Subject: Seven-axis collaborative arm for marking machines

We supply automation units to machine builders. Several of them build laser marking machines and want an arm that fetches a small part, holds it under the marker and turns it. We need a seven-axis collaborative robot arm with a small electric gripper. The seventh axis lets the elbow move aside while the part stays still.

The arm stands upright on the machine's table. It carries 5 kg at the tool flange, gripper included, and twice that weight when it starts and stops. Reach is 800 mm from shoulder to wrist centre. Stretched out, the flange should manage 1 m/s, and it must return to a point within 0.05 mm. The gripper takes parts 3 to 18 mm thick and up to 1 kg.

Two people lift the arm into place, so it may weigh 40 kg at most. The table has four M10 threads and two 6 mm pins on one 194 mm circle, with the pins midway between threads. The foot must stay within a 250 mm circle. The tool face follows ISO 9409-1-31.5-4-M5. Our cabinet holds the controller and gives 48 V at 400 W for motion, and 24 V besides.

People work beside it, so ISO 10218-1 and ISO/TS 15066 apply. No gap between moving links should close below 25 mm. When power goes, the arm must stay up and the gripper must keep its part, yet a trapped person must be freed without drive power. The arm's state should show from all round the wrist. No cable may run along the outside of the arm. Protection is IP54.

We expect 300 a year. This is a premium product, but a machine shop with bench fitters will build it, and large hard tooling won't pay. Our customers' technicians must be able to exchange one joint without replacing the arm's structure.

# The design

## What the stretched arm asks of each joint

The worst pose is straight out and level. The flange is then 400 + 400 + 175 = 975 mm from the shoulder axis, so the payload alone gives 49 N × 0.975 m = 48 N m. The arm's own weight brings this to an estimated 140 N m. Starts and stops at twice the weight give 280 N m.

| Axis | Holding, worst pose | Twice that | Rated / peak | Speed |
|---|---|---|---|---|
| J1 base | none on a level table | acceleration only | 160 / 330 N m | 90°/s |
| J2 shoulder | 140 N m | 280 | 160 / 330 | 90°/s |
| J3 arm roll, J4 elbow | 60 N m | 120 | 85 / 180 | 120°/s |
| J5 forearm roll, J6 wrist | 11 N m | 22 | 30 / 55 | 180°/s |
| J7 flange | only what lies off its axis | – | 30 / 55 | 180°/s |

At 90°/s the stretched flange moves at 1.57 rad/s × 0.975 m = 1.5 m/s.

## Seven axes, three sizes of joint

Roll and pitch joints alternate. Each link steps sideways at its pitch joint and back again, so the axes meet at shoulder, elbow and wrist.

| Choice | Taken | Alternative | Why it loses |
|---|---|---|---|
| Axes | meet at three points | forearm beside the upper arm | a 130 mm offset puts 49 N × 0.13 m = 6 N m more on J3 with the arm straight |
| Gear | hollow strain wave, 101:1 | planetary | 3 arc minutes of backlash are 0.7 mm at 800 mm |
| Joint sizes | 32, 25 and 17 | size 32 throughout | gear, motor and brake weigh 3.96 kg against 0.79 kg; three wrist joints alone add 9.5 kg and break the 40 kg limit |
| Links | cast shells | milled from solid | the upper arm needs a block of about 25 kg |
| Wires | through the joints | loops outside | the brief forbids them |

Size 25 can't serve at J2, since its rated 85 N m is below the 140 N m to be held.

## One cartridge that comes out whole

Gear, motor, brake, encoders and drive board form a cartridge that is tested on the bench. Eight screws hold it in its link. Its zero is measured between its dowels and stored on its board, so it survives an exchange.

- **Motor.** With a gear efficiency of 0.8, J2's rated torque asks 160 / (101 × 0.8) = 2.0 N m of a 2.1 N m motor. J4's asks 1.05 of 1.2 N m, which is more than its closed housing can cool for long.
- **Brake.** J2's holds 2.5 × 101 = 252 N m at the joint, J4's 131 and the wrist's 50.
- **Bearings.** The gear's cross roller bearing carries the next link. The rotor shaft runs in two 6805 bearings: the front one takes the wave generator's thrust both ways, and the rear one floats on a wave washer.
- **Output screws.** At 330 N m, sixteen M5 on a 100 mm circle carry 330 / 0.05 / 16 = 413 N each. The friction under an M5 of class 8.8 holds about 7 kN × 0.15 = 1 kN. The wrist's eight M3 carry 255 N each, of about 370 N.
- **Encoders.** The flats that drive the wave generator have play worth just under one arc minute at the joint, or 0.2 mm at 800 mm. A second encoder therefore reads the output itself.

## Links that carry the swing

J1's swing bends the deck bolted to J2 out of its plane. That deck is 17 mm thick under the screws, and the forearm's is 12 mm. I estimate 38 MPa in the upper arm at J1's rated torque, against about 60 MPa that the casting endures; this is still to be tested. J1's peak torque gives an estimated 78 MPa, which is below yield but may come only seldom. The controller therefore holds J1 to its rated 160 N m in daily work and leaves the peak to emergency stops; swings start more slowly for it.

At J1, J3 and J5 the next link slides 22 mm over a hub. A 6 mm dowel clocks it, and radial countersunk screws sit 0.05 mm off the hub's threads, so they draw it onto its stop. A rubber band hides them, and its lip closes the seam.

## What 300 arms a year allow

| Pieces | Material | Process | What it asks of the shape |
|---|---|---|---|
| Base, six links | aluminium A356 | sand cast, heat treated, machined, painted | link walls of 4 to 5 mm, one core each |
| Six covers | PA12 | nylon powder printing, painted | 2.5 mm walls; no moulds for six shapes |
| Motor housings, end shields, output and bearing caps | aluminium 6061-T6 | turned, drilled; shields also slotted | housings and shields: centring faces on one axis |
| Roll hubs, tool flange | aluminium 7075-T6 | turned, drilled | round bodies, holes added after |
| Rotor shafts | alloy steel 42CrMo4 | turned, flats milled, hardened, ground | diameters step down, so nothing is pressed over a seal track |
| Cable tubes | stainless steel 304 | sawn, ground | plain tube |
| Board pillars | stainless steel 303 | turned | body left at bar size |
| Bands, seam rings, flange seal | rubber NBR | compression moulded | small round moulds, one lip profile |
| Light ring | acrylic | turned, drilled | plain ring |
| Bezel, adapter | aluminium 6061-T6 | turned, drilled | round |
| Fingers, tie arms | aluminium 6061-T6 | milled from flat bar | one outline, constant width |
| Floor plate | stainless steel 304 | laser cut | flat |
| Finger pads | rubber NBR | die cut | flat |
| Drive and light boards | FR4 | etched, placed | round, with open centres |

Gears, motors, brakes, encoder rings, bearings, shaft seals and the gripper are bought.

## Wires through the axes, and what stays live at a stop

There are no hoses. Loose, fine-stranded wires run through a fixed-to-output tube in each joint and take the travel as twist. Their plugs measure at most 10.7 mm across corners and pass the 11 mm grommets, so a joint parts without drawing a contact.

The base socket brings 48 V for the motors, a permanent 24 V for logic and a switched 24 V for brakes, gate drivers and tool. At a stop the drives brake, the joint brakes close, and 0.3 s later the 48 V and the switched 24 V open. A button in the cabinet restores only the switched 24 V, so a brake or the gripper can be opened with no drive power.

## The hand

A 6 mm pinion turning a quarter turn each way moves each jaw 4.7 mm each way. The pads stand 11 mm apart at mid-travel, so they grip from 1.6 to 20.4 mm. With 50 N a jaw and rubber friction of about 0.7, they hold 2 × 50 × 0.7 = 70 N. A 1 kg part at twice its weight needs 20 N. The gripper has its own power-off brake.

## Building and parting it

1. Bond the stator into its housing and the rotor to its shaft. Join them, then add the end shield, rear bearing, brake and bearing cap.
2. Add gear, output cap and tube. Set the encoder rings, fit the board and test.
3. Bolt J1 into the base, then hub, shoulder, radial screws and band. Work outward link by link; the wrist with J6, J7 and flange is built on the bench and goes on whole. Its light ring lies between plain faces that would let water in, so both are bedded in neutral-curing silicone, which also shuts the screw holes.
4. Thread and tie the leads at each stage; fit floor plate, covers and gripper last.

For service, the covers or bands come off, the lead is unplugged and drawn out, the next link is taken off, and the cartridge leaves its own link. For J1 the base must first come off the table, because its plugs lie behind the floor plate. For J7 the bezel must be cut out of its silicone and bedded anew. In the cartridge only stator and rotor are bonded, so a failed motor means a new housing and shaft too.

## Check against the brief

| Target | Verdict |
|---|---|
| Seven axes, 800 mm reach | met, 400 + 400 mm |
| 5 kg, twice its weight in motion | met on joint torque, 280 of 330 N m at J2; its motor's heat to be worked out; castings and the tilting load on the gears' bearings to be tested |
| 1 m/s stretched | met, 1.5 m/s |
| 0.05 mm repeatability | in doubt: the cable tube's play in its bearing can shift the output encoder ring by 0.005 mm, which its one chip reads as 0.005 / 13 × 975 = 0.4 mm at the flange; the play must go or a second chip sit opposite, then to be tested |
| 40 kg | met by estimate, 34.3 kg with gripper |
| Foot within 250 mm, table pattern | met in size, 220 mm; to go over both pins, one of the foot's two round holes must become a slot |
| ISO tool face | met in size: four M5 and a 5 mm pin on 31.5 mm, 40 mm spigot, 20 mm recess; their fits must still be put on the drawing |
| 48 V, 400 W | met: the controller limits the seven drives together to 8.3 A × 48 V = 398 W |
| Parts 3 to 18 mm, 1 kg | met |
| 25 mm between links | met: J2, J4 and J6 stop at 90°, 100° and 105°, before their links come closer |
| Arm and part held without power | met for the arm at rest, 252 N m of brake against 140 at J2; stopping from speed and the gripper's brake to be tested |
| Freeing a person | **missed** if all power is gone, since it needs 24 V and a release button in the cabinet; with 24 V to be tested; the joint sinks slowly once released |
| State visible round the wrist | unbroken ring; brightness to be tested |
| No outside cable along the arm | met; only a short lead joins flange and gripper |
| Joint exchange | met |
| IP54 | to be tested; the light ring has no gasket and relies on its silicone |
| Both safety standards | **missed** at 1 m/s beside people: 5 kg alone strikes a chest with 1 m/s × √(25 000 N/m × 4.4 kg) = 330 N, and ISO/TS 15066 allows 280 N. The controller needs a lower speed limit there, worked out with the arm's own mass; the safety functions' performance level is also to be worked out, and both to be tested |
| Premium cost | not costed |

The compact links could fold further. At 105°, 115° and 120° J2, J4 and J6 would leave gaps of 13, 12 and 11 mm, and it is over the last 15° that the links come within 25 mm of each other. The three joints therefore stop at 105 − 15 = 90°, 115 − 15 = 100° and 120 − 15 = 105° each way, under a safety-rated limit in the controller; the arm folds less tightly for it. A joint whose brake has been released can still sink past its limit.

Left to themselves, the drives would draw 20 A, or 960 W, for a second at a quick start. The limit of 398 W makes such starts slower. Lifting the stretched arm at 1 m/s takes 140 N m × 1.03 rad/s / 0.8 = 180 W, which leaves 218 W for the other joints and the heat in the windings.

The cabinet needs a 24 V battery that feeds boards, controller and pendant when all power is gone. It may reach brakes and gripper only through the held release button, or a power cut would leave the brakes open and the arm would fall; its capacity has to be worked out. While a brake is open, a second person must hold the arm up, with 140 / 0.975 = 144 N at the flange when it is stretched out, and possibly more when it is tightly folded. Lifting it off someone takes more still, since the gear's friction then adds to the weight; this force is to be measured.

Three more weak spots remain. J3 and J4 work above about 70 N m only in spells, because their motors would overheat; they can hold their 60 N m for long. J2's motor gives 140 / (101 × 0.8) = 1.7 of its 2.1 N m with the arm stretched out; how long its housing can cool that must be worked out before release. The encoder chips' pins and the gate drivers' limits must be checked against data sheets before boards are ordered.

## A release button that can go dead

The model that follows has no battery behind the button. This holds up its release: nobody may work beside the arm until the battery and the lower speed limit are there.

design.py (build123d, millimetres) builds the pieces and their assembly, and ends with product, the parts list, where each made piece names the folder of its shop programs. Its other words: bodies: what moves as one, the first standing still; joins: how the copies of a body hold; joints: a tree, each at 0 in the pose drawn; couples: gears, screws, belts and cables; order: each copy with the way it comes from, and how far; show: about six seconds of the product at work; stands: false if it is held, hung or bolted down; mounted: what a wall, door or bench holds; yearly: how many are made in a year; spec: the ratings, loads, sizes and flows of such a product; drives: what moves each axis; tools: tool points with their payload; unit: two parts of one bought reducer or screw; harnesses: wires and cables with their ends, holds and runs, cut to length; tolerances: datums, sizes and fits that matter, by piece. Part 1 of 3:

FILE: design.py
"""Seven-axis collaborative arm, 5 kg, 800 mm reach, with an electric parallel gripper."""

import math
from collections import defaultdict
from dataclasses import dataclass
from functools import cache

from build123d import *


# ---------------------------------------------------------------- axes
SHOULDER_HEIGHT, UPPER_ARM_LENGTH, FOREARM_LENGTH, FLANGE_LENGTH = 310, 400, 400, 175
POSE = (-28, 37, -28.5, 78, 17.7, 69.5, 20)  # degrees from the upright arm
TRAVEL = (180, 90, 180, 100, 180, 105, 180)  # each way from the upright arm
# The links clear each other for 20 degrees beyond the pitch joints' travel, but come to less than 25 apart there,
# so the controller holds this travel as a safety-rated limit. It also holds J1 to its rated torque, except in emergency stops
RATIO = 101  # the rotor's turns to the circular spline's, both against flexspline and housing

# ---------------------------------------------------------------- screws and pins
# Screws that clamp metal or a board go in with medium-strength threadlocker, which also seals their threads; the earth screw has a lock washer.
PITCH = {2.5: 0.45, 3: 0.5, 4: 0.7, 5: 0.8}
CLEARANCE = {2.5: 2.9, 3: 3.4, 4: 4.5, 5: 5.5, 10: 11}
CAP_HEAD = {2.5: (4.5, 2), 3: (5.5, 2.5), 4: (7, 3), 5: (8.5, 4)}  # ISO 4762: head, key
BUTTON_HEAD = {3: (5.7, 1.65, 2), 4: (7.6, 2.2, 2.5)}  # ISO 7380: head, height, key
SUNK_HEAD = {3: 6.72, 4: 8.96}  # ISO 10642
COUNTERBORE = {2.5: 5, 3: 6, 5: 10, 10: 18}
CLIPS = {22: (21, 2.8, 4.2), 25: (23.9, 3, 4.4)}  # DIN 471, by shaft: groove, width of the ring's back, height of its lugs
CLIP_GROOVE_W, CLIP_T, CLIP_GAP, CLIP_EYE = 1.3, 1.2, 2, 2
DOWEL_D, DOWEL_L, DOWEL_DEPTH, DOWEL_LEAD_IN = 3, 12, 5, 0.4  # m6 pins in H7 holes, with retaining compound on one side; drawn at their nominal size
PILOT_PLAY, LINK_PLAY, HUB_PLAY = 0.04, 0.12, 0.08  # come off plain spigots, off the motor housings, and off the roll hubs in their milled sockets
TRUE_PLAY, CAM_PLAY, SEAT_GRIP = 0.01, 0.005, 0.01  # the fits that centre a wave generator in its gear, within 0.02 in all
LEAD_IN = 0.5
OUTPUT_PLAY, DOWEL_POSITION = 0.06, 0.02  # off an output's pilot, and the zone that its dowel holes lie in, so that pilot and dowel go in together


# ---------------------------------------------------------------- joint cartridges
# z runs along the axis toward the output; z = 0 is the face that is bolted to the housing link.
FLANGE_T, SPIGOT_T, CAP_T, BOSS_T, WEB_T = 8, 2, 4, 5, 7  # the boss pilots the next link 2 before the dowel meets it
BEARING_BORE, BEARING_D, BEARING_W, BEARING_SHOULDER = 25, 37, 7, 34  # 6805 with C3 clearance, which its tight seats and the warm shaft leave open
# The front bearing takes the wave generator's thrust both ways: its outer ring is clamped between the housing's shoulder and the bearing cap,
# its inner ring lies between the shaft's shoulder and a retaining ring. The rear one floats on a wave washer.
FRONT_BEARING_Z, REAR_BEARING_Z, WASHER_T, BEARING_FLOAT = 1.5, -33.8, 1, 0.4
BEARING_FACE = FRONT_BEARING_Z + BEARING_W
BEARING_CAP_D, BEARING_CAP_PCD, BEARING_CAP_Z, BEARING_NIP, BEARING_CAP_SEAL = 56, 47, 7, 0.15, 38  # the nip is more than a bearing's width may fall short
SEAL_D, SEAL_W, SEAL_Z, NOSE_D, NOSE_Z, SHAFT_WAY = 32, 4, 11.5, 38, 16.5, 28
OUTPUT_SEAL_D, CLIP_ROOM, CAP_SCREW, CAP_SCREW_SUNK, CAP_THREAD = 26, 33, 2.5, 2.6, 6
JOURNAL_D, JOURNAL_END, SEAL_GRIP = BEARING_BORE + 0.01, 11.2, 0.25  # k5; a seal's rubber case is oversize
TRACK_D, CAM_D, CAM_FLATS, TIP_D = 24, 22, 20.5, 20  # the shaft steps down toward its tip, so nothing is pressed over a seal's track
CAM_FLATS_PLAY = 0.08  # comes off the shaft: 0.7 minutes of arc at the joint, inside the output encoder's loop
STACK_FRONT, STACK_REAR, WINDING = -6, -20, 5
CAN_END, SHIELD_END, BRAKE_END, ENCODER_Z, SHAFT_END, TUBE_END = -27, -36, -49, -49.5, -53.5, -59
SHIELD_T, SHIELD_SPIGOT, SHIELD_THREAD, SHIELD_DOWEL_DEPTH = 10.5, 5, 9, 8  # the spigot is a thin ring round the winding; the screws draw it into a light press fit
SHIELD_GRIP = {32: 0.05, 25: 0.04, 17: 0.03}  # by size of gear: the spigot (h7) over its seat (H7), at their tightest
SHIELD_H = CAN_END - SHIELD_END + SHIELD_SPIGOT
DOWEL_SLOT_W, DOWEL_FLOAT = DOWEL_D + 0.1, 0.5  # the spigot alone centres the end shield; its dowel only clocks it, in a radial slot
GEAR_DOWEL_HOLE = (DOWEL_D + 0.2, DOWEL_DEPTH + 0.5)  # diameter and depth: clear of the output cap's dowel
SHAFT_BORE, ROTOR_SEAT, COLLAR_D, END_D, FLATS = 17, 28, 30, 24, 23
FLATS_Z, DISC_Z, DISC_T = -37, -41, 3
TUBE_D, TUBE_BORE, TUBE_GRIP, TUBE_STOP = 15, 13, 0.04, 0.8
SHAFT_SEAT, TUBE_SHOULDER, TUBE_BEARING_W, TUBE_BEARING_Z = 21, 19, 4, -49  # a 6702 bearing in the rotor shaft's rear end
GROMMET_BORE, GROMMET_L, GROMMET_RIM = 11, 8, 1
PILLAR_D, PILLAR_L, PILLAR_THREAD, PILLAR_GRIP = 7, 25, 7, 0.03  # the stud (h7) is tight in any H7 hole
PILLAR_STUD, PILLAR_PILOT = (5, 6), (4.5, 1.4)  # diameter and length: in the end shield, and in the board
BOARD_T, BOARD_HOLE, BOARD_HOLE_PLAY = 1.6, 16, (0, 0.2, 0)  # two pillars dowel the board, one on each side of the read chips' line
BOARD_Z = SHIELD_END - PILLAR_L
# Each encoder ring has a master track of 32 pole pairs round a nonius track of 31. Such a field dies away within a pole's width,
# so each read chip gets under 0.3% of its signal from the other ring.
MOTOR_RING_D, MOTOR_HUB_D, MOTOR_TRACK_BORE, OUTPUT_RING_D, OUTPUT_SLEEVE_D, OUTPUT_SLEEVE_END = 44, 35, 30, 29, 17.4, -50.5
POLE_PAIRS, TRACKS = 32, {"motor": (2, 4), "output": (1.28, 3.6)}  # pole width, distance between the two tracks
SENSOR_H, SENSOR_GAP = 0.9, {"motor": 0.6, "output": 0.4}
TRACK_Z = {shaft: BOARD_Z + SENSOR_H + gap for shaft, gap in SENSOR_GAP.items()}  # set with a gauge that lies on the pillars' shoulders
SET_SCREW, SET_SCREW_L, SET_SCREW_ANGLES, KEY_WAY_D, OUTPUT_SCREW_Z = 2.5, 5, (90, 210), 3, -56
NOTCH_W, NOTCH_DEPTH, BRAKE_LEAD_ANGLE = 8, 4, 135
MOUNT_ANGLES = [a for a in range(15, 360, 30) if a % 90 != 45]
GEAR_ANGLES = range(45, 360, 90)
SHIELD_ANGLES, BRAKE_ANGLES, PILLAR_ANGLES = (90, 210, 330), (30, 150, 270), (60, 180, 300)
DOWEL_ANGLE, SHIELD_DOWEL_ANGLE, ARM_ANGLE = 90, 120, 240
CORD, GROOVE_W, GROOVE_DEPTH = 1, 1.4, 0.8  # face seals
# The tie arm stands in a slot of the end shield and reaches over the board without touching it. Its heights are from the board's top side.
ARM_W, ARM_T, ARM_Z, ARM_FILLET, LEG_W, LEG_SLOT, LEG_CLEAR = 6, 4, 3.4, 3.2, 7, 1, 0.75
POST_R, POST_T, POST_H, POST_ROUND = 4.2, 3, 17, 1.5
SADDLE = (8, 14, 5)  # screw-on cable tie mount


def spaced(count):
    """Evenly spaced angles that leave 0 free."""
    return [(i + 0.5) * 360 / count for i in range(count)]


@dataclass(frozen=True)
class Size:
    """One of the three sizes of joint. The gear's sizes are those of a hat-type strain wave unit with cross roller bearing."""
    gear: int
    gear_d: float
    gear_l: float
    ring_t: float
    mount_pcd: float
    out_d: float
    out_pcd: float
    flex_d: float
    thread: int
    pilot_d: float
    motor_d: float
    rotor_d: float
    can_d: float
    brake_d: float
    board: str
    bulkhead: float
    tie_r: float
    screws: tuple  # lengths: into the link, into the motor housing, into the output
    out_screws: int
    rim_screws: int  # round its roll hub
    motor_nm: float
    brake_nm: float
    rating: tuple  # at the joint: rated and peak N m, degrees a second
    grams: tuple  # flexspline with outer ring, circular spline, wave generator, stator, rotor, brake
    hub_rise: float = 0  # how far the roll hub's middle stands into the next link

    ring_top = property(lambda s: FLANGE_T + s.ring_t)
    top = property(lambda s: FLANGE_T + s.gear_l)
    face = property(lambda s: s.top + CAP_T)  # where the driven link bears
    cam_seat = property(lambda s: s.top - 14)
    cam_top = property(lambda s: s.top - 3)
    cam_end = property(lambda s: s.top - 0.3)
    shaft_tip = property(lambda s: s.face - 0.4)
    tube_tip = property(lambda s: s.face + BOSS_T - TUBE_STOP)
    out_angles = property(lambda s: spaced(s.out_screws))
    mouth_d = property(lambda s: s.flex_d + 0.4)
    cap_pcd = property(lambda s: s.out_pcd - 1)
    shield_seat = property(lambda s: s.motor_d + 2)
    shield_spigot_d = property(lambda s: s.shield_seat + SHIELD_GRIP[s.gear])
    shield_pcd = property(lambda s: (s.shield_seat + s.can_d) / 2)
    dowel_slot_r = property(lambda s: s.shield_pcd / 2 - DOWEL_FLOAT)
    brake_pcd = property(lambda s: s.brake_d + 2)
    lead_r = property(lambda s: s.motor_d / 2 - 2.5)
    notch_r = property(lambda s: s.lead_r + 1)
    case_seal = property(lambda s: s.out_d + 3)
    cap_seal = property(lambda s: s.flex_d + 3)


BOARDS = {"large": (88, 80), "small": (66, 57)}  # diameter, pillars' circle
LEG_R = {kind: pcd / 2 + 1 for kind, (_, pcd) in BOARDS.items()}  # the tie arm's screw
# Sockets on the boards: radius and angle, seen from their top side. J1 and J7 bus in, J2 and J8 bus out, J3 motor, J4 brake, J5 light, J6 tool.
SOCKETS = {"large": {"J1": (31, 80), "J7": (31, 101), "J2": (29, -90), "J8": (29, -113), "J3": (31, 0), "J4": (31, -152)},
           "small": {"J1": (25, 90), "J2": (25, -100), "J3": (24, 0), "J4": (24.5, -154)}}
SOCKETS["flange"] = {ref: at for ref, at in SOCKETS["small"].items() if ref != "J2"} | {"J5": (25, 150), "J6": (25.5, -100)}  # the small board of J7, where the bus ends
# The bus's plugs are Nano-Fit 2x3 and 2x2, at most 10.7 across corners, so a finished lead passes a joint's grommets.
# The large boards' are black and the small boards' natural, which are keyed apart. Each: socket in, socket out, pins.
BUS_PLUGS = {"large": [("J1", "J2", ["GND", "GND", "GND", "+48V", "+48V", "+48V_WRIST"]), ("J7", "J8", ["+24V", "CAN_H", "+24V_STOP", "CAN_L"])],
             "small": [("J1", "J2", ["GND", "CAN_H", "+24V", "+48V", "CAN_L", "+24V_STOP"])]}
TOOL_PINS = ["+24V_TOOL", "TOOL_A", "GND", "TOOL_B"]
LARGE = Size(32, 142, 42, 28, 132, 110, 100, 82, 5, 60, 108, 78, 122, 70, "large", 12, 38, (45, 35, 20), 16, 18, 2.1, 2.5, (160, 330, 90), (1600, 1000, 300, 470, 330, 260))
MEDIUM = Size(25, 110, 34, 23, 102, 85, 77, 63, 4, 46, 76, 50, 90, 58, "large", 9, 29, (40, 30, 20), 16, 12, 1.2, 1.3, (85, 180, 120), (730, 440, 140, 260, 110, 160))
SMALL = Size(17, 80, 26.5, 17.5, 74, 60, 54, 43, 3, 34, 52, 34, 67, 43, "small", 8, 36, (35, 25, 16), 8, 8, 0.45, 0.5, (30, 55, 180), (340, 190, 40, 115, 30, 75), 13)


# ---------------------------------------------------------------- links
# Each link is a bent body from its pitch seam to its roll seam. Origin: where its two axes meet; x runs along
# the roll axis to the roll seam, y along the pitch axis to the cover, and z = 0 is the casting's parting plane.
# A row: throat x, y; back x, y; half thickness; fullness of the throat side and of the back (2 is an ellipse).
SEAT_PAD, COVER_WALL, COVER_BOSS, COVER_FOOT, COVER_FLOOR, LIP_T, CORE_FILLET = 1, 2.5, 10, 7, 3, 7, 3
GASKET_T, GASKET_GAP = 1.5, 1  # sponge strip, free and squeezed
HUB_H, HUB_RIM, HUB_SKIRT, HUB_STOP, STOP_T, HUB_PIN = 22, 11, (2, 5), 11, 5, 6  # the skirt's wall and height
SLEEVE_WALL, ROLL_LAP, ROLL_GAP = 5.5, 4, 1  # a link's sleeve reaches into the link before it
RADIAL_AT, RADIAL_DRAW, SUNK_BY = 10, 0.05, 0.15  # the hub's holes lie lower than the countersinks, so the screws draw the link onto its stop
BAND_W, BAND_T, GEAR_ROOM = 12, 3.5, 3
BAND_SEAT = ROLL_LAP + BAND_W
SEAM_W, SEAL_LIP, LIP_PRESS, RING_STRETCH = 4, 2, 0.3, 1.4  # each joint is shut by a rubber lip on a machined face
PORT_SEAT, PORT_THREAD = 8, 8


@dataclass(frozen=True)
class Link:
    rows: tuple
    wall: float
    pitch: Size
    seat: float  # y of the pitch cartridge's mounting face
    houses_pitch: bool
    roll: Size
    houses_roll: bool
    ramp: float  # x where the cover's seam climbs out of the link
    window: tuple  # under the cover: from x, to x, width
    cover_screws: tuple  # x and z, on both sides
    cover_at: float = 0
    web: float = WEB_T  # under the screws of the pitch joint's output; thick where the arm's swing bends it out of its plane

    seam = property(lambda k: k.rows[0][1])
    barrel_r = property(lambda k: k.rows[0][4])
    length = property(lambda k: k.rows[-1][0])
    end_d = property(lambda k: 2 * k.rows[-1][4])
    hub_d = property(lambda k: k.end_d - 2 * (BAND_T + SLEEVE_WALL))
    deck = property(lambda k: k.cover_at or k.seat + k.pitch.face + k.web)
    deck_t = property(lambda k: k.web - SEAT_PAD)


SHOULDER = Link(((77, -28, -77, -28, 77, 2, 2), (79, -27, -77, -3, 78, 3, 2), (81, -26, -77, 49, 79, 3.7, 2), (83, -25, -66, 92, 79, 3.8, 2.1),
                 (85, -24, -24, 102, 79, 3.8, 2.5), (88, -23, 29, 102, 81, 3.8, 2.1), (93, -23, 72, 100, 85, 3.6, 2), (99, -34, 99, 96, 88, 2.5, 2),
                 (101, -66, 112, 94, 91, 2, 2), (109, -95, 121, 92, 93, 2, 2), (128, -89, 131, 88, 89, 2, 2), (141, -82, 141, 82, 82, 2, 2),
                 (150, -82, 150, 82, 82, 2, 2), (162, -82, 162, 82, 82, 2, 2)),
                5, LARGE, -8, True, LARGE, False, 72, (-49, 58, 94), ((-42, 42), (58, 42)), 70)
UPPER_ARM = Link(((77, 32, -77, 32, 77, 2, 2), (79, 33, -78, 46, 79, 2.6, 2), (81, 34, -77, 70, 79, 3.4, 2), (84, 35, -61, 101, 77, 3.7, 2.1),
                  (87, 36, -17, 111, 76, 3.7, 2.1), (92, 36, 48, 105, 74, 3.2, 2), (101, 31, 102, 92, 70, 2.8, 2), (110, 2, 136, 84, 73, 2.7, 2),
                  (128, -48, 163, 80, 79, 2.6, 2), (160, -84, 186, 78, 79, 2, 2), (204, -76, 208, 75, 76, 2, 2), (234, -71, 234, 71, 71, 2, 2),
                  (256, -68, 256, 68, 68, 2, 2)),
                 4.5, LARGE, -SHOULDER.seat, False, MEDIUM, True, 104, (70, 100, 28), ((-41, 41), (70, 32)), web=17)
ELBOW = Link(((64, -20, -64, -20, 64, 2, 2), (66, -19, -65, 3, 66, 3, 2), (68, -18, -65, 53, 66, 3.7, 2), (70, -17, -55, 92, 67, 3.8, 2.1),
              (73, -16, -16, 100, 67, 3.8, 2.5), (77, -15, 27, 99, 69, 3.7, 2.1), (86, -15, 61, 92, 69, 3, 2), (97, -23, 89, 85, 68, 2.2, 2),
              (103, -51, 106, 80, 68, 2, 2), (110, -73, 115, 76, 70, 2, 2), (121, -71, 122, 72, 70, 2, 2), (129, -68, 129, 68, 68, 2, 2),
              (137, -68, 137, 68, 68, 2, 2), (148, -68, 148, 68, 68, 2, 2)),
             4, MEDIUM, -12, True, MEDIUM, False, 64, (-42, 50, 80), ((-36, 36), (51, 36)), 69)
FOREARM = Link(((64, 24, -64, 24, 64, 2, 2), (66, 25, -64, 38, 65, 2.7, 2), (68, 26, -63, 63, 65, 3.5, 2), (71, 27, -51, 92, 64, 3.7, 2),
                (75, 28, -13, 99, 64, 3.6, 2.1), (81, 28, 40, 95, 64, 3, 2), (92, 24, 90, 87, 63, 2.3, 2), (103, -2, 120, 81, 63, 2.1, 2),
                (116, -46, 141, 78, 68, 2.1, 2), (142, -80, 160, 76, 76, 2, 2), (174, -74, 177, 74, 74, 2, 2), (195, -70, 195, 70, 70, 2, 2),
                (210, -68, 210, 68, 68, 2, 2)),
               4, MEDIUM, -ELBOW.seat, False, SMALL, True, 82, (52, 79, 26), ((-34, 34), (66, 28)), web=12)
WRIST_ARM = Link(((59, 56, -59, 56, 59, 2, 2), (61, 57, -60, 68, 60, 2.6, 2), (63, 58, -60, 91, 61, 3.4, 2), (65, 59, -49, 112, 61, 3.7, 2.3),
                  (68, 60, -8, 113, 61, 3.6, 2.6), (73, 60, 38, 112, 60, 3.1, 2.3), (85, 54, 80, 102, 60, 2.8, 2), (96, 22, 108, 91, 65, 2.7, 2),
                  (106, -38, 131, 83, 75, 2.5, 2), (120, -84, 146, 78, 79, 2, 2), (152, -76, 159, 73, 75, 2, 2), (173, -68, 173, 68, 68, 2, 2),
                  (182, -68, 182, 68, 68, 2, 2), (194, -68, 194, 68, 68, 2, 2)),
                 4, SMALL, 44, False, SMALL, False, 82, (47, 75, 26), ((-32, 32), (64, 26)))
WRIST = Link(((59, -52, -59, -52, 59, 2, 2), (61, -51, -59, -30, 59, 2.3, 2), (63, -50, -59, 12, 59, 2.9, 2), (65, -49, -48, 54, 58, 2.9, 2.3),
              (68, -48, -10, 63, 57, 2.8, 2.8), (73, -48, 34, 58, 54, 2.6, 2.5), (83, -49, 70, 53, 52, 2.1, 2.1), (100, -50, 98, 50, 50, 2, 2),
              (118, -50, 118, 50, 50, 2, 2), (134, -50, 134, 50, 50, 2, 2)),
             4, SMALL, -WRIST_ARM.seat, True, SMALL, True, 50, (-29, 42, 54), ((-26, 26), (40, 26)), 40)
DECK_TIES, DECK_TIE_ANGLE, DECK_TIE_D, DECK_TIE_BAR = (SHOULDER, UPPER_ARM, ELBOW, FOREARM), 40, 4.5, 3  # a hole beside the window, for the bus lead's tie
WRIST_CLOCK = 150  # J6's cartridge is turned so that J7's plugs lie between its tie arm and a pillar
WRIST_PLUG_X, WRIST_PLUG_ANGLE = 100, -15  # a blanking screw

# ---------------------------------------------------------------- base
COLUMN_D, FOOT_D, FOOT_H, FOOT_EDGE_H, FOOT_ROUND, FOOT_FILLET = SHOULDER.end_d, 220, 25, 21, 9, 5
BASE_H = SHOULDER_HEIGHT - SHOULDER.length + ROLL_LAP
BASE_PLUG_Z, BASE_PLUG_ANGLE = 103, -68  # a blanking screw
BASE_ROOM, BASE_MOUTH, FOOT_PCD, FOOT_SEAT, FOOT_DOWEL, FOOT_HOLE_DEPTH = 150, 152, 194, 14, 6, 9
FOOT_BREAK_D, FOOT_BREAK_Z, FOOT_BREAK_LEAN = COUNTERBORE[10] + 1, 22.5, 11  # a countersink, square to the foot's slope, breaks each counterbore's edge
FLOOR_D, FLOOR_T, FLOOR_RECESS, FLOOR_PCD, FLOOR_REBATE = 176, 1.5, 3.5, 164, 158
SOCKET_Z, SOCKET_FLAT, SOCKET_LAND, SOCKET_W, SOCKET_HOLES, SOCKET_D, SOCKET_SEAL = 52, 79, 28, 26, 19.8, 20, 21  # M23 flange socket
EARTH_R, EARTH_ANGLE, EARTH_FACE, EARTH_Z = 66, 110, 16, 11
EARTH_BOSS = (14, 9, 26)  # width, from z, to z: on the inner wall, within the floor gasket

# ---------------------------------------------------------------- light ring, flange and gripper
# Both faces of the light ring are bedded in neutral-curing silicone, clear of the light board.
LIGHT_H, LIGHT_BORE, BEZEL_H, BEZEL_PCD, LIGHT_BOARD_D, LIGHT_BOARD_BORE = 11, 82, 7, 91, 85, 64
BEZEL_ANGLES, BEZEL_FLOOR, BEZEL_THREAD = range(0, 360, 90), 3.6, 7
LIGHT_WAY_R, LIGHT_WAY_ANGLE, LIGHT_WAY_D, LIGHT_PADS_R = 42, 210, 6, 38.5
TOOL_FLANGE_D, TOOL_FLANGE_H = 63, 22
FLANGE_SEAL_D, FLANGE_SEAL_SEAT = 69, 3
ISO_PILOT, ISO_PILOT_H, ISO_RECESS, ISO_PCD, ISO_PIN = 40, 6, 20, 31.5, 5  # ISO 9409-1-31.5-4-M5
ISO_THREAD, ISO_PIN_DEPTH = 9, 7
TOOL_ROOM_D, TOOL_ROOM_H, TOOL_SOCKET_Z, TOOL_SOCKET_SEAT = 22, 13.5, 9.5, 12
TOOL_WAY_D, BUSH_Z, BUSH_L, BUSH_BORE = 7, -17, 4, 1.8  # the bush that grips the socket's leads
ADAPTER_D, ADAPTER_H, ADAPTER_FLOOR = 70, 10, 4.5
GRIPPER = (66, 34, 40)
GRIPPER_FOOT, GRIPPER_HOLES = 4, (24, 48)
JAW, JAW_X, PINION_D, PINION_TURN, RACK = (16, 14, 10), 18.5, 6, 90, (3.5, 4)
JAW_STROKE = math.ceil(math.radians(PINION_TURN) * PINION_D / 2)
FINGER_L, FINGER_T, FINGER_FOOT, FINGER_HOLES = 24, 4, 4, 8
PAD, PAD_CORNER = (20, 13, 1), 1  # rubber, on each finger's gripping face


# ================================================================ helpers
def polar(r, angle, z=0.0):
    return Vector(r * math.cos(math.radians(angle)), r * math.sin(math.radians(angle)), z)


def circle_of(pcd, angles, z=0.0, down=False):
    """Places on a bolt circle, facing +z, or -z if down."""
    return [Pos(polar(pcd / 2, a, z)) * Rot(180 * down, 0, 0) for a in angles]


def radial(r, angle, z):
    """A place on a cylinder, facing outward."""
    return Rot(0, 0, angle) * Pos(r, 0, z) * Rot(0, 90, 0)


def chamfered(profile):
    """(radius, z) corners of a closed profile of (diameter, z) or (diameter, z, chamfer)."""
    corners, out = [Vector(p[0] / 2, p[1]) for p in profile], []
    for i, (p, here) in enumerate(zip(profile, corners)):
        sides = (corners[i - 1], corners[(i + 1) % len(corners)])
        out += [here + (side - here).normalized() * p[2] for side in sides] if len(p) > 2 else [here]
    return [(v.X, v.Y) for v in out]


def half_section(profile):
    """The sketch that is revolved about z."""
    return Face(Wire.make_polygon([(r, 0, z) for r, z in chamfered(profile)]))


def ring(bore, d, z0, z1, edge=0.0):
    edge = (edge,) if edge else ()
    return [(bore, z0, *(edge if bore else ())), (d, z0, *edge), (d, z1, *edge), (bore, z1, *(edge if bore else ()))]


def holes(places, *steps):
    """Cutters for a hole of (diameter, depth) steps under each place."""
    profile, top = [(0, 0)], 0
    for d, depth in steps:
        profile, top = profile + [(d, -top), (d, -depth)], depth
    cutter = Solid.revolve(half_section(profile + [(0, -top)]), 360, Axis.Z)
    return [place * cutter for place in places]


def tapped(places, m, depth):
    """Blind threads, drilled three pitches deeper."""
    return holes(places, (m, depth), (m - PITCH[m], depth + 3 * PITCH[m]))


def reamed(places, d, depth):
    """Dowel holes with a lead-in."""
    return [turned([(0, 0), (d + 2 * DOWEL_LEAD_IN, 0), (d, -DOWEL_LEAD_IN), (d, -depth), (0, -depth)], place) for place in places]


def countersunk(places, m, depth):
    head, d = SUNK_HEAD[m], CLEARANCE[m]
    return [turned([(0, 0.4), (head + 0.8, 0.4), (d, (d - head) / 2), (d, -depth), (0, -depth)], place) for place in places]


def turned(profile, place=Location()):
    return place * Solid.revolve(half_section(profile), 360, Axis.Z)


def slab(outline, reach=120):
    """An outline in x and y, drawn through the whole link along z."""
    return Solid.extrude(Face(Wire.make_polygon([(x, y, -reach) for x, y in outline])), (0, 0, 2 * reach))


# ================================================================ the links' skins
SPANS, THROAT_DRAFT = 12, math.tan(math.radians(2))


def faired(rows):
    """Sections on the fair curve that the rows steer, as battens do."""
    for _ in range(2):
        between = [[(a + b) / 2 for a, b in zip(p, q)] for p, q in zip(rows, rows[1:])]
        eased = [[(a + 6 * b + c) / 8 for a, b, c in zip(*three)] for three in zip(rows, rows[1:], rows[2:])]
        rows = [rows[0], *(row for pair in zip(between, [*eased, rows[-1]]) for row in pair)]
    return rows


def arch(ax, ay, bx, by, half, throat, back):
    """Points of a section's upper half, from the throat over to the back."""
    points = []
    for i in range(SPANS + 1):
        c, s = math.cos(i * math.pi / SPANS), math.sin(i * math.pi / SPANS) * (i < SPANS)
        n = throat if c > 0 else back
        r = (abs(c) ** n + s ** n) ** (-1 / n)
        u = (1 - r * c) / 2 + THROAT_DRAFT * half * r * s * max(r * c, 0) ** 3 / math.hypot(bx - ax, by - ay) * min(throat - 2, 1)
        points.append(Vector(ax + (bx - ax) * u, ay + (by - ay) * u, half * r * s))
    return points


@cache
def body(rows, wall=0.0):
    """A link's outer body, or with a wall the room inside it."""
    sections = faired(rows)
    fine, ribs = [arch(*row) for row in sections], []
    for j in range(0, len(fine), 2):
        here, before, after, points = fine[j], fine[max(j - 1, 0)], fine[min(j + 1, len(fine) - 1)], []
        for i, p in enumerate(here):
            across = here[i + 1] - here[i - 1] if 0 < i < SPANS else Vector(0, 0, -1 if i else 1)
            q = p + across.cross(after[i] - before[i]).normalized() * wall
            points.append(Vector(p.X - wall / 2 if after is here else q.X, p.Y + wall / 2 if before is here else q.Y, q.Z))
        rise = Vector(0, 0, points[SPANS // 2].Z * math.pi / SPANS)
        lean = (points[-1] - points[0]).normalized() * (rise.Z * THROAT_DRAFT * min(sections[j][5] - 2, 1))
        ribs.append(Edge.make_spline(points, [rise + lean, -rise], parameters=list(range(SPANS + 1)), scale=False))
    upper = Shell.make_loft([Wire([rib]) for rib in ribs]).face()
    ends = [Face(Wire([rib, rib.mirror(Plane.XY)])) for rib in (ribs[0], ribs[-1])]
    return Solid(Shell([upper, upper.mirror(Plane.XY), *ends]))


def pitch_frame(k):
    """Where the pitch cartridge lies in a link."""
    return Plane((0, k.seat, 0), (1, 0, 0), (0, -1 if k.houses_pitch else 1, 0)).location * Rot(0, 0, WRIST_CLOCK * (k is WRIST))


def hub_foot(s):
    return s.face + WEB_T - HUB_H - s.hub_rise


def roll_end(k):
    """Where a link's roll end lies along its roll cartridge."""
    if k is WRIST:
        return k.length - (FLANGE_LENGTH - TOOL_FLANGE_H - k.roll.face)
    return hub_foot(k.roll) + ROLL_LAP * k.houses_roll


def roll_frame(k):
    """Where the roll cartridge lies in a link."""
    way = 1 if k.houses_roll else -1
    return Plane((k.length - way * roll_end(k), 0, 0), (0, 1, 0), (way, 0, 0)).location


def skirt_bore(k):
    return LIGHT_BORE if k is WRIST else k.end_d - 2 * SLEEVE_WALL


def lap_bore(end_d):
    """Round the next link's sleeve."""
    return end_d - 2 * (BAND_T - ROLL_GAP)


def cover_side(k, down=0.0, along=0.0):
    """All that lies on the cover's side of its seam."""
    x, y = k.ramp + along, k.deck - down
    return slab([(-120, y), (x, y), (x + 70, y + 70), (-120, y + 70)])


def above_seam(k, gap):
    """The same, with an even gap over deck and ramp."""
    return cover_side(k, -gap, -gap * math.tan(math.radians(22.5)))


def cover_places(k, above=0.0):
    return [Pos(x, k.deck + above, side * z) * Rot(-90, 0, 0) for x, z in k.cover_screws for side in (1, -1)]


def window(k, stock=0.0, above=1.0):
    x0, x1, width = k.window
    outline = Wire.make_rect(x1 - x0 - 2 * stock, width - 2 * stock, Plane(((x0 + x1) / 2, k.deck - k.deck_t - 1, 0), (1, 0, 0), (0, 1, 0)))
    face = Face(outline)
    return Solid.extrude(face.fillet_2d(window_corner(k) - stock, face.vertices()), (0, k.deck_t + 1 + above, 0))


def window_corner(k):
    return k.window[2] / 2 - (2 if k.houses_pitch else 4)


def deck_tie(k):
    """On the edge of the window, with x pointing away from it and z out of the deck."""
    r = window_corner(k)
    x, angle = (k.window[1] - r, DECK_TIE_ANGLE) if k.houses_pitch else (k.window[0] + r, 90)
    return Pos(x, k.deck, r - k.window[2] / 2) * Rot(-90, 0, angle) * Pos(r, 0, 0)


def deck_tie_hole(k):
    return deck_tie(k) * Pos(DECK_TIE_BAR + DECK_TIE_D / 2, 0, 0)


def room(k, stock=0.0):
    """The cored hollow: inside the wall, less the deck under the cover and the bulkheads at both joints."""
    s, r = k.pitch, k.barrel_r
    if k.houses_pitch:
        y = k.seat + s.bulkhead
        solid = [turned(ring(0, 2 * r - 4, -s.bulkhead, 60), pitch_frame(k)).fuse(slab([(-120, -90), (0.6 * r, -90), (0.6 * r, y), (-120, y)]))]
    else:
        y = k.seam + LIP_T
        solid = [turned(ring(0, 2 * r, -40, y - k.seat), pitch_frame(k)).fuse(slab([(-120, -90), (0.6 * r, -90), (0.6 * r, y), (-120, y)])),
                 turned(ring(0, s.out_d, s.face - stock, s.face + k.web), pitch_frame(k))]
    x = k.length - (roll_end(k) + k.roll.bulkhead if k.houses_roll else HUB_H + STOP_T)
    hollow = body(k.rows, k.wall)
    for part in (cover_side(k, k.deck_t, 2 - 0.4 * (k.web - WEB_T)), *solid, slab([(x, -120), (300, -120), (300, 120), (x, 120)])):
        hollow = hollow.cut(part).solid()
    for axis, at in ((Axis.X, x), (Axis.Y, y), (Axis.Y, k.deck - k.deck_t)):  # fillets where bulkheads and deck meet the wall
        wall = hollow.faces().filter_by(GeomType.BSPLINE).edges()
        hollow = hollow.fillet(CORE_FILLET, wall.filter_by_position(axis, at - 0.001, at + 0.001))
    return hollow


def pitch_bores(k):
    """The machined steps round the pitch axis, with their lead-ins."""
    s, c = k.pitch, LEAD_IN
    if k.houses_pitch:
        mouth, through = k.seat - k.seam + 1, -s.bulkhead - 1
        return [(0, mouth), (s.gear_d + GEAR_ROOM, mouth), (s.gear_d + GEAR_ROOM, 0), (s.can_d + 2 * c, 0), (s.can_d, -c), (s.can_d, through), (0, through)]
    mouth, lip, through = k.seam - k.seat - 1, k.seam - k.seat + LIP_T + 1, s.face + k.web + 1
    return [(0, mouth), (s.gear_d + GEAR_ROOM, mouth), (s.gear_d + GEAR_ROOM, lip), (s.pilot_d + 2 * c, lip), (s.pilot_d + 2 * c, s.face), (s.pilot_d, s.face + c), (s.pilot_d, through), (0, through)]


def roll_bores(k):
    s, c, end = k.roll, LEAD_IN, roll_end(k)
    if k.houses_roll:
        through = -s.bulkhead - 1
        lap = end - ROLL_LAP - ROLL_GAP
        mouth = [(skirt_bore(k), end + 1)] if k is WRIST else [(lap_bore(k.end_d), end + 1), (lap_bore(k.end_d), lap), (skirt_bore(k), lap)]
        return [(0, end + 1), *mouth, (skirt_bore(k), 0), (s.can_d + 2 * c, 0), (s.can_d, -c), (s.can_d, through), (0, through)]
    stop, through, d = end + HUB_H, end + HUB_H + STOP_T + 1, k.hub_d
    return [(0, end - 1), (d + 2 * c, end - 1), (d + 2 * c, end), (d, end + c), (d, stop), (d - 2 * HUB_STOP, stop), (d - 2 * HUB_STOP, through), (0, through)]


def radial_places(k):
    """The countersinks under a roll band, in the cartridge's frame."""
    return [radial(k.end_d / 2 - BAND_T - SUNK_BY, a, roll_end(k) + RADIAL_AT) for a in spaced(k.roll.rim_screws)]


def hub_pin(k):
    """The dowel between a roll hub and its link's stop: it clocks the link and shares the torque."""
    return Pos(HUB_RIM / 2 - k.hub_d / 2, 0, roll_end(k) + HUB_H)


def output_holes(s, z, depth):
    """The output's bolt circle and dowel hole, from the face that lies toward the gear."""
    return holes(circle_of(s.out_pcd, s.out_angles, z, down=True), (CLEARANCE[s.thread], depth)) + reamed(circle_of(s.out_pcd, [DOWEL_ANGLE], z, down=True), DOWEL_D, depth)


WRIST_PLUG = Pos(WRIST_PLUG_X, 0, 0) * Rot(WRIST_PLUG_ANGLE + 180, 0, 0) * Pos(0, 0, WRIST.end_d / 2 - 0.6)


def deck_threads(k, places, through):
    """M3: through a thin deck, blind in a thick one."""
    return tapped(places, 3, WEB_T) if k.web > WEB_T else holes(places, (3, through))


def link(k):
    """A cast link as machined."""
    pitch, roll, p, r = pitch_frame(k), roll_frame(k), k.pitch, k.roll
    drilled = deck_threads(k, cover_places(k), k.deck_t + 0.5)
    for frame, s in [(pitch, p)] * k.houses_pitch + [(roll, r)] * k.houses_roll:
        drilled += holes([frame * at for at in circle_of(s.mount_pcd, MOUNT_ANGLES)], (s.thread, s.bulkhead + 2))
        drilled += reamed([frame * at for at in circle_of(s.mount_pcd, [DOWEL_ANGLE])], DOWEL_D, DOWEL_DEPTH)
    if not k.houses_pitch:
        drilled += [pitch * hole for hole in output_holes(p, p.face, k.web)]
        drilled += deck_threads(k, [pitch * Pos(p.tie_r, 0, p.face + k.web)], k.web)
    if not k.houses_roll:
        drilled += countersunk([roll * at for at in radial_places(k)], 4, SLEEVE_WALL + 1) + reamed([roll * hub_pin(k) * Rot(180, 0, 0)], HUB_PIN, STOP_T + 1)
    if k in DECK_TIES:
        drilled += holes([deck_tie_hole(k)], (DECK_TIE_D, k.deck_t + 0.5))
    if k is WRIST:
        drilled += tapped([roll * at for at in circle_of(BEZEL_PCD, BEZEL_ANGLES, roll_end(k))], 3, BEZEL_THREAD)
        drilled += holes([roll * Pos(polar(LIGHT_WAY_R, LIGHT_WAY_ANGLE, roll_end(k)))], (LIGHT_WAY_D, roll_end(k) + r.bulkhead + 1))
        drilled += holes([WRIST_PLUG * Pos(0, 0, 2)], (PORT_SEAT, 2), (4, PORT_THREAD))
    with BuildPart() as part:
        add(body(k.rows))
        add(cover_side(k), mode=Mode.SUBTRACT)
        add([turned(pitch_bores(k), pitch), turned(roll_bores(k), roll), window(k)], mode=Mode.SUBTRACT)
        add(room(k), mode=Mode.SUBTRACT)
        if not k.houses_roll:  # the band's seat
            add(turned(ring(k.end_d - 2 * BAND_T, k.end_d + 10, roll_end(k) - 1, roll_end(k) + BAND_SEAT), roll), mode=Mode.SUBTRACT)
        add(drilled, mode=Mode.SUBTRACT)
    return part.part


def cover(k):
    """The part of a link's skin that comes off, with four screw bosses whose feet set the gasket's squeeze."""
    with BuildPart() as part:
        add(body(k.rows))
        add(above_seam(k, GASKET_GAP), mode=Mode.INTERSECT)
        add(body(k.rows, COVER_WALL).cut(*holes(cover_places(k, 60), (COVER_BOSS, 62))), mode=Mode.SUBTRACT)
        add(holes(cover_places(k, GASKET_GAP), (COVER_FOOT, GASKET_GAP)))
        add(holes(cover_places(k, 60), (COUNTERBORE[3] + 0.5, 60 - COVER_FLOOR), (CLEARANCE[3], 61)), mode=Mode.SUBTRACT)
    return part.part


@cache
def gasket(k):
    """The strip as it is stuck round a cover's rim, at its free thickness."""
    with BuildPart() as part:
        add(body(k.rows))
        add(above_seam(k, GASKET_GAP - GASKET_T).cut(above_seam(k, GASKET_GAP)), mode=Mode.INTERSECT)
        add(body(k.rows, COVER_WALL), mode=Mode.SUBTRACT)
    return part.part


def base_outline():
    """Half the section of foot and column."""
    face = half_section([(0, 0), (FOOT_D, 0), (FOOT_D, FOOT_EDGE_H), (COLUMN_D, FOOT_H), (COLUMN_D, BASE_H), (0, BASE_H)])
    for z, radius in ((FOOT_EDGE_H, FOOT_ROUND), (FOOT_H, FOOT_FILLET)):
        face = face.fillet_2d(radius, [v for v in face.vertices() if abs(v.Z - z) < 0.01])
    return face


BASE_SEAT, BASE_LAP = BASE_H - ROLL_LAP - hub_foot(LARGE), BASE_H - ROLL_LAP - ROLL_GAP
BASE_FRAME = Pos(0, 0, BASE_SEAT) * Rot(0, 0, 180)
BASE_PLUG = radial(COLUMN_D / 2 - 1, BASE_PLUG_ANGLE, BASE_PLUG_Z)
FOOT_MOUTHS = [Rot(0, 0, a) * Pos(FOOT_PCD / 2, 0, FOOT_BREAK_Z) * Rot(0, FOOT_BREAK_LEAN, 0) for a in GEAR_ANGLES]
SOCKET = radial(SOCKET_FLAT, 90, SOCKET_Z)
SOCKET_SCREWS = [Pos(x * SOCKET_HOLES / 2, y * SOCKET_HOLES / 2) for x in (1, -1) for y in (1, -1)]
EARTH = Pos(polar(EARTH_R, EARTH_ANGLE, EARTH_Z)) * Rot(180, 0, 0)


def earth_boss():
    width, low, high = EARTH_BOSS
    with BuildPart() as part:
        with BuildSketch(Plane.XY.offset(low)) as sketch:
            Circle(BASE_ROOM / 2 + 1)
            Circle(BASE_ROOM / 2, mode=Mode.SUBTRACT)
            SlotCenterPoint(polar(EARTH_R + 5, EARTH_ANGLE), polar(EARTH_R, EARTH_ANGLE), width)
            Circle(BASE_ROOM / 2 + 1, mode=Mode.INTERSECT)
            fillet(sketch.vertices().sort_by_distance(polar(BASE_ROOM / 2, EARTH_ANGLE))[:2], CORE_FILLET)
        extrude(amount=high - low)
    return part.part


@cache
def make_base():
    s, under, rebate, lap = LARGE, BASE_SEAT - LARGE.bulkhead, FLOOR_RECESS + GASKET_GAP, lap_bore(COLUMN_D)
    boss = earth_boss()
    with BuildPart() as part:
        revolve(base_outline(), Axis.Z)
        revolve(half_section([(0, 0), (FLOOR_D, 0), (FLOOR_D, FLOOR_RECESS), (FLOOR_REBATE, FLOOR_RECESS), (FLOOR_REBATE, rebate), (BASE_ROOM, rebate), (BASE_ROOM, under, 3), (s.can_d, under),
                              (s.can_d, BASE_SEAT, LEAD_IN), (BASE_MOUTH, BASE_SEAT), (BASE_MOUTH, BASE_LAP), (lap, BASE_LAP), (lap, BASE_H), (0, BASE_H)]), Axis.Z, mode=Mode.SUBTRACT)
        add(holes([BASE_FRAME * at for at in circle_of(s.mount_pcd, MOUNT_ANGLES)], (s.thread, s.bulkhead)), mode=Mode.SUBTRACT)
        add(reamed([BASE_FRAME * at for at in circle_of(s.mount_pcd, [DOWEL_ANGLE])], DOWEL_D, DOWEL_DEPTH), mode=Mode.SUBTRACT)
        add(holes(circle_of(FOOT_PCD, GEAR_ANGLES, FOOT_H + 1), (COUNTERBORE[10], FOOT_H + 1 - FOOT_SEAT), (CLEARANCE[10], FOOT_H + 1)), mode=Mode.SUBTRACT)
        add([turned([(0, 2), (FOOT_BREAK_D + 4, 2), (0, -FOOT_BREAK_D / 2)], mouth) for mouth in FOOT_MOUTHS], mode=Mode.SUBTRACT)
        add(holes(circle_of(FOOT_PCD, (0, 180), down=True), (FOOT_DOWEL, FOOT_HOLE_DEPTH)), mode=Mode.SUBTRACT)
        add(tapped(circle_of(FLOOR_PCD, GEAR_ANGLES, FLOOR_RECESS, down=True), 3, FOOT_HOLE_DEPTH), mode=Mode.SUBTRACT)
        add(boss)
        add(holes([EARTH * Pos(0, 0, EARTH_Z)], (EARTH_FACE, EARTH_Z)), mode=Mode.SUBTRACT)
        add(tapped([EARTH], 4, FOOT_HOLE_DEPTH), mode=Mode.SUBTRACT)
        add(holes([BASE_PLUG * Pos(0, 0, 2)], (PORT_SEAT, 2)), mode=Mode.SUBTRACT)
        add(tapped([BASE_PLUG], 4, PORT_THREAD), mode=Mode.SUBTRACT)
        with Locations(SOCKET):  # the socket's flat
            Box(SOCKET_LAND, 60, 5, align=(Align.CENTER, Align.CENTER, Align.MIN), mode=Mode.SUBTRACT)
        add(holes([SOCKET], (SOCKET_D, 8)) + holes([SOCKET * at for at in SOCKET_SCREWS], (3, 8)), mode=Mode.SUBTRACT)
    return part.part


@cache
def make_floor_plate():
    with BuildPart() as part:
        with BuildSketch():
            Circle(FLOOR_D / 2 - 0.5)
            with Locations(*circle_of(FLOOR_PCD, GEAR_ANGLES)):
                Circle(CLEARANCE[3] / 2, mode=Mode.SUBTRACT)
        extrude(amount=FLOOR_T)
    return part.part


# ================================================================ turned pieces of a joint
def revolved(profile):
    with BuildPart() as part:
        revolve(half_section(profile), Axis.Z)
    return part.part


def housing_profile(s):
    c, can, spigot, top = LEAD_IN, s.can_d - LINK_PLAY, s.out_d - TRUE_PLAY, FLANGE_T + SPIGOT_T
    seat, step = BEARING_D - SEAT_GRIP, CAN_END + SHIELD_SPIGOT + 0.3
    return [(can, CAN_END, c), (can, 0), (s.gear_d, 0, c), (s.gear_d, FLANGE_T, c), (spigot, FLANGE_T), (spigot, top, c), (BEARING_CAP_D, top, 0.3), (BEARING_CAP_D, BEARING_CAP_Z),
            (seat, BEARING_CAP_Z, 0.3), (seat, FRONT_BEARING_Z), (BEARING_SHOULDER, FRONT_BEARING_Z), (BEARING_SHOULDER, 0, 0.3),
            (s.motor_d - 2, 0), (s.motor_d - 2, STACK_FRONT), (s.motor_d, STACK_FRONT), (s.motor_d, step, c), (s.shield_seat, step), (s.shield_seat, CAN_END, 0.3)]


def motor_housing(s):
    with BuildPart() as part:
        revolve(half_section(housing_profile(s)), Axis.Z)
        add(holes(circle_of(s.mount_pcd, MOUNT_ANGLES, FLANGE_T), (CLEARANCE[s.thread], FLANGE_T)), mode=Mode.SUBTRACT)
        add(holes(circle_of(s.mount_pcd, GEAR_ANGLES, FLANGE_T), (s.thread, FLANGE_T)), mode=Mode.SUBTRACT)
        add(holes(circle_of(s.mount_pcd, [DOWEL_ANGLE], FLANGE_T), (DOWEL_D, FLANGE_T)), mode=Mode.SUBTRACT)
        add(holes(circle_of(BEARING_CAP_PCD, SHIELD_ANGLES, BEARING_CAP_Z), (3, BEARING_CAP_Z)), mode=Mode.SUBTRACT)
        add(tapped(circle_of(s.shield_pcd, SHIELD_ANGLES, CAN_END, down=True), 3, SHIELD_THREAD), mode=Mode.SUBTRACT)
        add(holes(circle_of(s.shield_pcd, [SHIELD_DOWEL_ANGLE], CAN_END, down=True), (DOWEL_D, SHIELD_DOWEL_DEPTH)), mode=Mode.SUBTRACT)
    return part.part


BEARING_CAP_SCREWS = circle_of(BEARING_CAP_PCD, SHIELD_ANGLES, FLANGE_T + SPIGOT_T - SUNK_BY)


def bearing_cap_profile():
    c, d, sole, brim, clear = LEAD_IN, BEARING_CAP_D - PILOT_PLAY, BEARING_CAP_Z + BEARING_NIP, FLANGE_T + SPIGOT_T, BEARING_D + 0.2
    seal, rebate, rebate_z = SEAL_Z + SEAL_W, BEARING_CAP_SEAL + CORD + GROOVE_W, BEARING_CAP_Z + GROOVE_DEPTH
    return [(d, sole, 0.3), (d, brim, 0.3), (NOSE_D, brim), (NOSE_D, NOSE_Z, c), (SHAFT_WAY, NOSE_Z), (SHAFT_WAY, seal), (SEAL_D, seal), (SEAL_D, SEAL_Z - 1, c),
            (BEARING_SHOULDER, SEAL_Z - 1), (BEARING_SHOULDER, BEARING_FACE), (clear, BEARING_FACE), (clear, rebate_z), (rebate, rebate_z), (rebate, sole)]


@cache
def make_bearing_cap():
    """Clamps the front bearing and carries the shaft seal; both are renewed from the gear's side."""
    with BuildPart() as part:
        revolve(half_section(bearing_cap_profile()), Axis.Z)
        add(countersunk(BEARING_CAP_SCREWS, 3, FLANGE_T), mode=Mode.SUBTRACT)
    return part.part


def shield_profile(s):
    c, d, spigot, inside, bore = 0.3, s.can_d - 0.5, s.shield_spigot_d, s.motor_d - 1.5, BEARING_D + TRUE_PLAY
    front, floor, lip = SHIELD_END + SHIELD_H, SHIELD_END + SHIELD_T, REAR_BEARING_Z + BEARING_W + BEARING_FLOAT
    return [(d, SHIELD_END, c), (d, CAN_END, c), (spigot, CAN_END), (spigot, front, LEAD_IN), (inside, front, c), (inside, floor),
            (BEARING_SHOULDER, floor), (BEARING_SHOULDER, lip), (bore, lip), (bore, SHIELD_END, c)]

def end_shield(s):
    with BuildPart() as part:
        revolve(half_section(shield_profile(s)), Axis.Z)
        add(holes(circle_of(s.shield_pcd, SHIELD_ANGLES, SHIELD_END, down=True), (CLEARANCE[3], SHIELD_T)), mode=Mode.SUBTRACT)
        add(holes(circle_of(s.brake_pcd, BRAKE_ANGLES, SHIELD_END, down=True) + circle_of(2 * LEG_R[s.board], [ARM_ANGLE], SHIELD_END, down=True), (3, SHIELD_T)), mode=Mode.SUBTRACT)
        add(reamed(circle_of(BOARDS[s.board][1], PILLAR_ANGLES, SHIELD_END, down=True), PILLAR_STUD[0], PILLAR_STUD[1] + 0.5), mode=Mode.SUBTRACT)
        with BuildSketch(Plane.XY.offset(SHIELD_END)):  # the motor leads' way
            with Locations((s.notch_r + 10, 0)):
                SlotCenterToCenter(20, NOTCH_W)
        extrude(amount=SHIELD_H, mode=Mode.SUBTRACT)
        with BuildSketch(Plane.XY.offset(SHIELD_END)):  # the dowel's slot
            with PolarLocations(s.dowel_slot_r + 10, 1, SHIELD_DOWEL_ANGLE):
                SlotCenterToCenter(20, DOWEL_SLOT_W)
        extrude(amount=CAN_END - SHIELD_END, mode=Mode.SUBTRACT)
        with BuildSketch(Plane.XY.offset(SHIELD_END)):  # the tie arm's slot
            with PolarLocations(LEG_R[s.board] - LEG_W / 2 + 15, 1, ARM_ANGLE):
                SlotCenterToCenter(30, ARM_W + LINK_PLAY)
        extrude(amount=LEG_SLOT, mode=Mode.SUBTRACT)
    return part.part


def pillar_profile():
    stud, pilot, tip = PILLAR_STUD[0] + PILLAR_GRIP, PILLAR_PILOT[0] - TRUE_PLAY, PILLAR_L + PILLAR_PILOT[1]
    return [(0, -PILLAR_STUD[1]), (stud, -PILLAR_STUD[1], 0.4), (stud, 0), (PILLAR_D, 0, 0.1), (PILLAR_D, PILLAR_L, 0.1), (pilot, PILLAR_L), (pilot, tip, 0.2), (0, tip)]


@cache
def make_board_pillar():
    with BuildPart() as part:
        revolve(half_section(pillar_profile()), Axis.Z)
        add(tapped([Pos(0, 0, PILLAR_L + PILLAR_PILOT[1])], 3, PILLAR_THREAD), mode=Mode.SUBTRACT)
    return part.part


def shaft_profile(s):
    c, end, seat, cam, rear = 0.3, END_D - CAM_PLAY, ROTOR_SEAT - PILOT_PLAY, CAM_D - CAM_PLAY, REAR_BEARING_Z + BEARING_W
    bearing = TUBE_BEARING_Z + TUBE_BEARING_W
    return [(end, SHAFT_END, c), (end, BRAKE_END), (JOURNAL_D, BRAKE_END, c), (JOURNAL_D, rear), (seat, rear, c), (seat, STACK_FRONT), (COLLAR_D, STACK_FRONT),
            (COLLAR_D, STACK_FRONT + 3), (ROTOR_SEAT, STACK_FRONT + 4), (ROTOR_SEAT, FRONT_BEARING_Z), (JOURNAL_D, FRONT_BEARING_Z), (JOURNAL_D, JOURNAL_END, c),
            *seal_track(TRACK_D, JOURNAL_END, s.cam_seat), (cam, s.cam_seat), (cam, s.cam_end, c), *seal_track(TIP_D, s.cam_end, s.shaft_tip),
            (SHAFT_BORE, s.shaft_tip), (SHAFT_BORE, bearing + 1), (TUBE_SHOULDER, bearing + 1), (TUBE_SHOULDER, bearing), (SHAFT_SEAT - SEAT_GRIP, bearing), (SHAFT_SEAT - SEAT_GRIP, SHAFT_END, c)]


def seal_track(d, z0, z1):
    """Hardened and plunge ground, with a taper that opens the lip."""
    return [(d, z0), (d, z1 - 0.8), (d - 0.6, z1)]


def clip_grooves(s):
    """Diameter, from z and to z: for the front bearing's retaining ring and for the wave generator's."""
    return [(CLIPS[d][0], z + CLIP_T - CLIP_GROOVE_W, z + CLIP_T) for d, z in ((BEARING_BORE, BEARING_FACE), (CAM_D, s.cam_top))]


def rotor_shaft(s):
    with BuildPart() as part:
        revolve(half_section(shaft_profile(s)), Axis.Z)
        for d, z0, z1 in clip_grooves(s):
            revolve(half_section(ring(d, COLLAR_D, z0, z1)), Axis.Z, mode=Mode.SUBTRACT)
        for flats, z, amount in ((CAM_FLATS - CAM_FLATS_PLAY, s.cam_seat, 20), (FLATS, FLATS_Z, -20)):  # they drive the wave generator and the brake disc
            with BuildSketch(Plane.XY.offset(z)):
                with GridLocations(0, flats + 4, 1, 2):
                    Rectangle(30, 4)
            extrude(amount=amount, mode=Mode.SUBTRACT)
    return part.part


def cap_profile(s):
    c, spigot, pilot, low, high = LEAD_IN, s.mouth_d - PILOT_PLAY, s.pilot_d - OUTPUT_PLAY, s.top - SPIGOT_T, s.face + BOSS_T
    return [(spigot, low, c), (spigot, s.top), (s.out_d, s.top, 0.3), (s.out_d, s.face, 0.3), (pilot, s.face), (pilot, high, c), (TUBE_BORE + 0.5, high), (TUBE_BORE + 0.5, s.tube_tip),
            (TUBE_D, s.tube_tip), (TUBE_D, s.face, 0.3), (OUTPUT_SEAL_D, s.face), (OUTPUT_SEAL_D, s.top, 0.3), (CLIP_ROOM, s.top), (CLIP_ROOM, low)]


def output_cap(s):
    """Its own four screws hold it down on the gear from the bench on. Its dowel is pressed in beforehand, so no press force passes the gear's bearing."""
    with BuildPart() as part:
        revolve(half_section(cap_profile(s)), Axis.Z)
        add(holes(circle_of(s.out_pcd, s.out_angles, s.face), (CLEARANCE[s.thread], CAP_T)) + reamed(circle_of(s.out_pcd, [DOWEL_ANGLE], s.face), DOWEL_D, CAP_T), mode=Mode.SUBTRACT)
        add(holes(circle_of(s.cap_pcd, GEAR_ANGLES, s.face), (COUNTERBORE[CAP_SCREW], CAP_SCREW_SUNK), (CLEARANCE[CAP_SCREW], CAP_T)), mode=Mode.SUBTRACT)
    return part.part


def tube_profile(s):
    """Ground steel: pressed into the output cap, and carried by a ball bearing beside its encoder ring, in which it slides."""
    journal, seat = TUBE_D - TRUE_PLAY, TUBE_D + TUBE_GRIP
    return [(TUBE_BORE, TUBE_END), (journal, TUBE_END, 0.3), (journal, s.face), (seat, s.face), (seat, s.tube_tip), (TUBE_BORE, s.tube_tip)]


def hub_profile(k):
    s, c, d = k.roll, LEAD_IN, k.hub_d - HUB_PLAY
    foot, top, inside = hub_foot(s), s.face + WEB_T, k.hub_d - 2 * HUB_RIM
    bore, crown, brim = s.gear_d + GEAR_ROOM, s.gear_d + GEAR_ROOM + 2 * SLEEVE_WALL, top - s.hub_rise
    hat = [(crown, brim), (crown, top, 1), (bore, s.face), (bore, brim - WEB_T, c)] if s.hub_rise else []
    skirt, hem = k.hub_d - 2 * HUB_SKIRT[0], foot + HUB_SKIRT[1]  # reaches down round the gear's screws
    return [(d, foot, c), (d, brim, 1), *hat[:2], (s.pilot_d, top, 1), (s.pilot_d, s.face, c), *hat[2:], (inside, brim - WEB_T), (inside, hem, c), (skirt, hem), (skirt, foot, c)]


def hub_holes(k):
    return [radial(k.hub_d / 2, a, roll_end(k) + RADIAL_AT - RADIAL_DRAW) for a in spaced(k.roll.rim_screws)]


def hub(k):
    """Bolted to a roll joint's output; the next link slides over its rim."""
    s = k.roll
    with BuildPart() as part:
        revolve(half_section(hub_profile(k)), Axis.Z)
        add(output_holes(s, s.face, WEB_T) + holes([Pos(s.tie_r, 0, s.face + WEB_T)], (3, WEB_T)), mode=Mode.SUBTRACT)
        add(holes(hub_holes(k), (4, HUB_RIM + 1)) + reamed([hub_pin(k)], HUB_PIN, DOWEL_L - STOP_T), mode=Mode.SUBTRACT)
    return part.part


def lip_ring_profile(seat, d, height):
    """A rubber ring that is stretched onto its seat. Its lip leans outward and runs, greased, on a face at z = 0."""
    bore = seat - RING_STRETCH
    return [(bore, SEAL_LIP), (d - 7.4, SEAL_LIP), (d - 4, -LIP_PRESS), (d - 2, -LIP_PRESS), (d - 2, LIP_PRESS), (d - 4.4, SEAL_LIP), (d, SEAL_LIP, 0.4), (d, height, 0.4), (bore, height)]


def band_profile(k):
    """Hides a roll joint's screws, and seals on the end of the link before."""
    return lip_ring_profile(k.end_d - 2 * BAND_T, k.end_d, BAND_W)


def seam_ring_profile(k):
    """Sits round a pitch joint's gear, backed by the housing link, and seals on the other link."""
    return lip_ring_profile(k.pitch.gear_d, 2 * k.barrel_r, SEAM_W)


def drive_board(kind):
    """The bare board; its top side faces away from the brake."""
    d, pcd = BOARDS[kind]
    with BuildPart() as part:
        with BuildSketch():
            Circle(d / 2)
            Circle(BOARD_HOLE / 2, mode=Mode.SUBTRACT)
            for place, play in zip(circle_of(pcd, PILLAR_ANGLES), BOARD_HOLE_PLAY):
                with Locations(place):
                    Circle((PILLAR_PILOT[0] + play) / 2, mode=Mode.SUBTRACT)
            with PolarLocations(LEG_R[kind] + LEG_W / 2 - LEG_CLEAR, 1, -ARM_ANGLE):  # clear of the tie arm's leg
                RectangleRounded(2 * LEG_W, ARM_W + 2 * LEG_CLEAR, 1.2, mode=Mode.SUBTRACT)
            with Locations(*circle_of(d, (0, -BRAKE_LEAD_ANGLE))):  # motor and brake leads pass here
                Circle(NOTCH_DEPTH, mode=Mode.SUBTRACT)
        extrude(amount=BOARD_T)
    return part.part
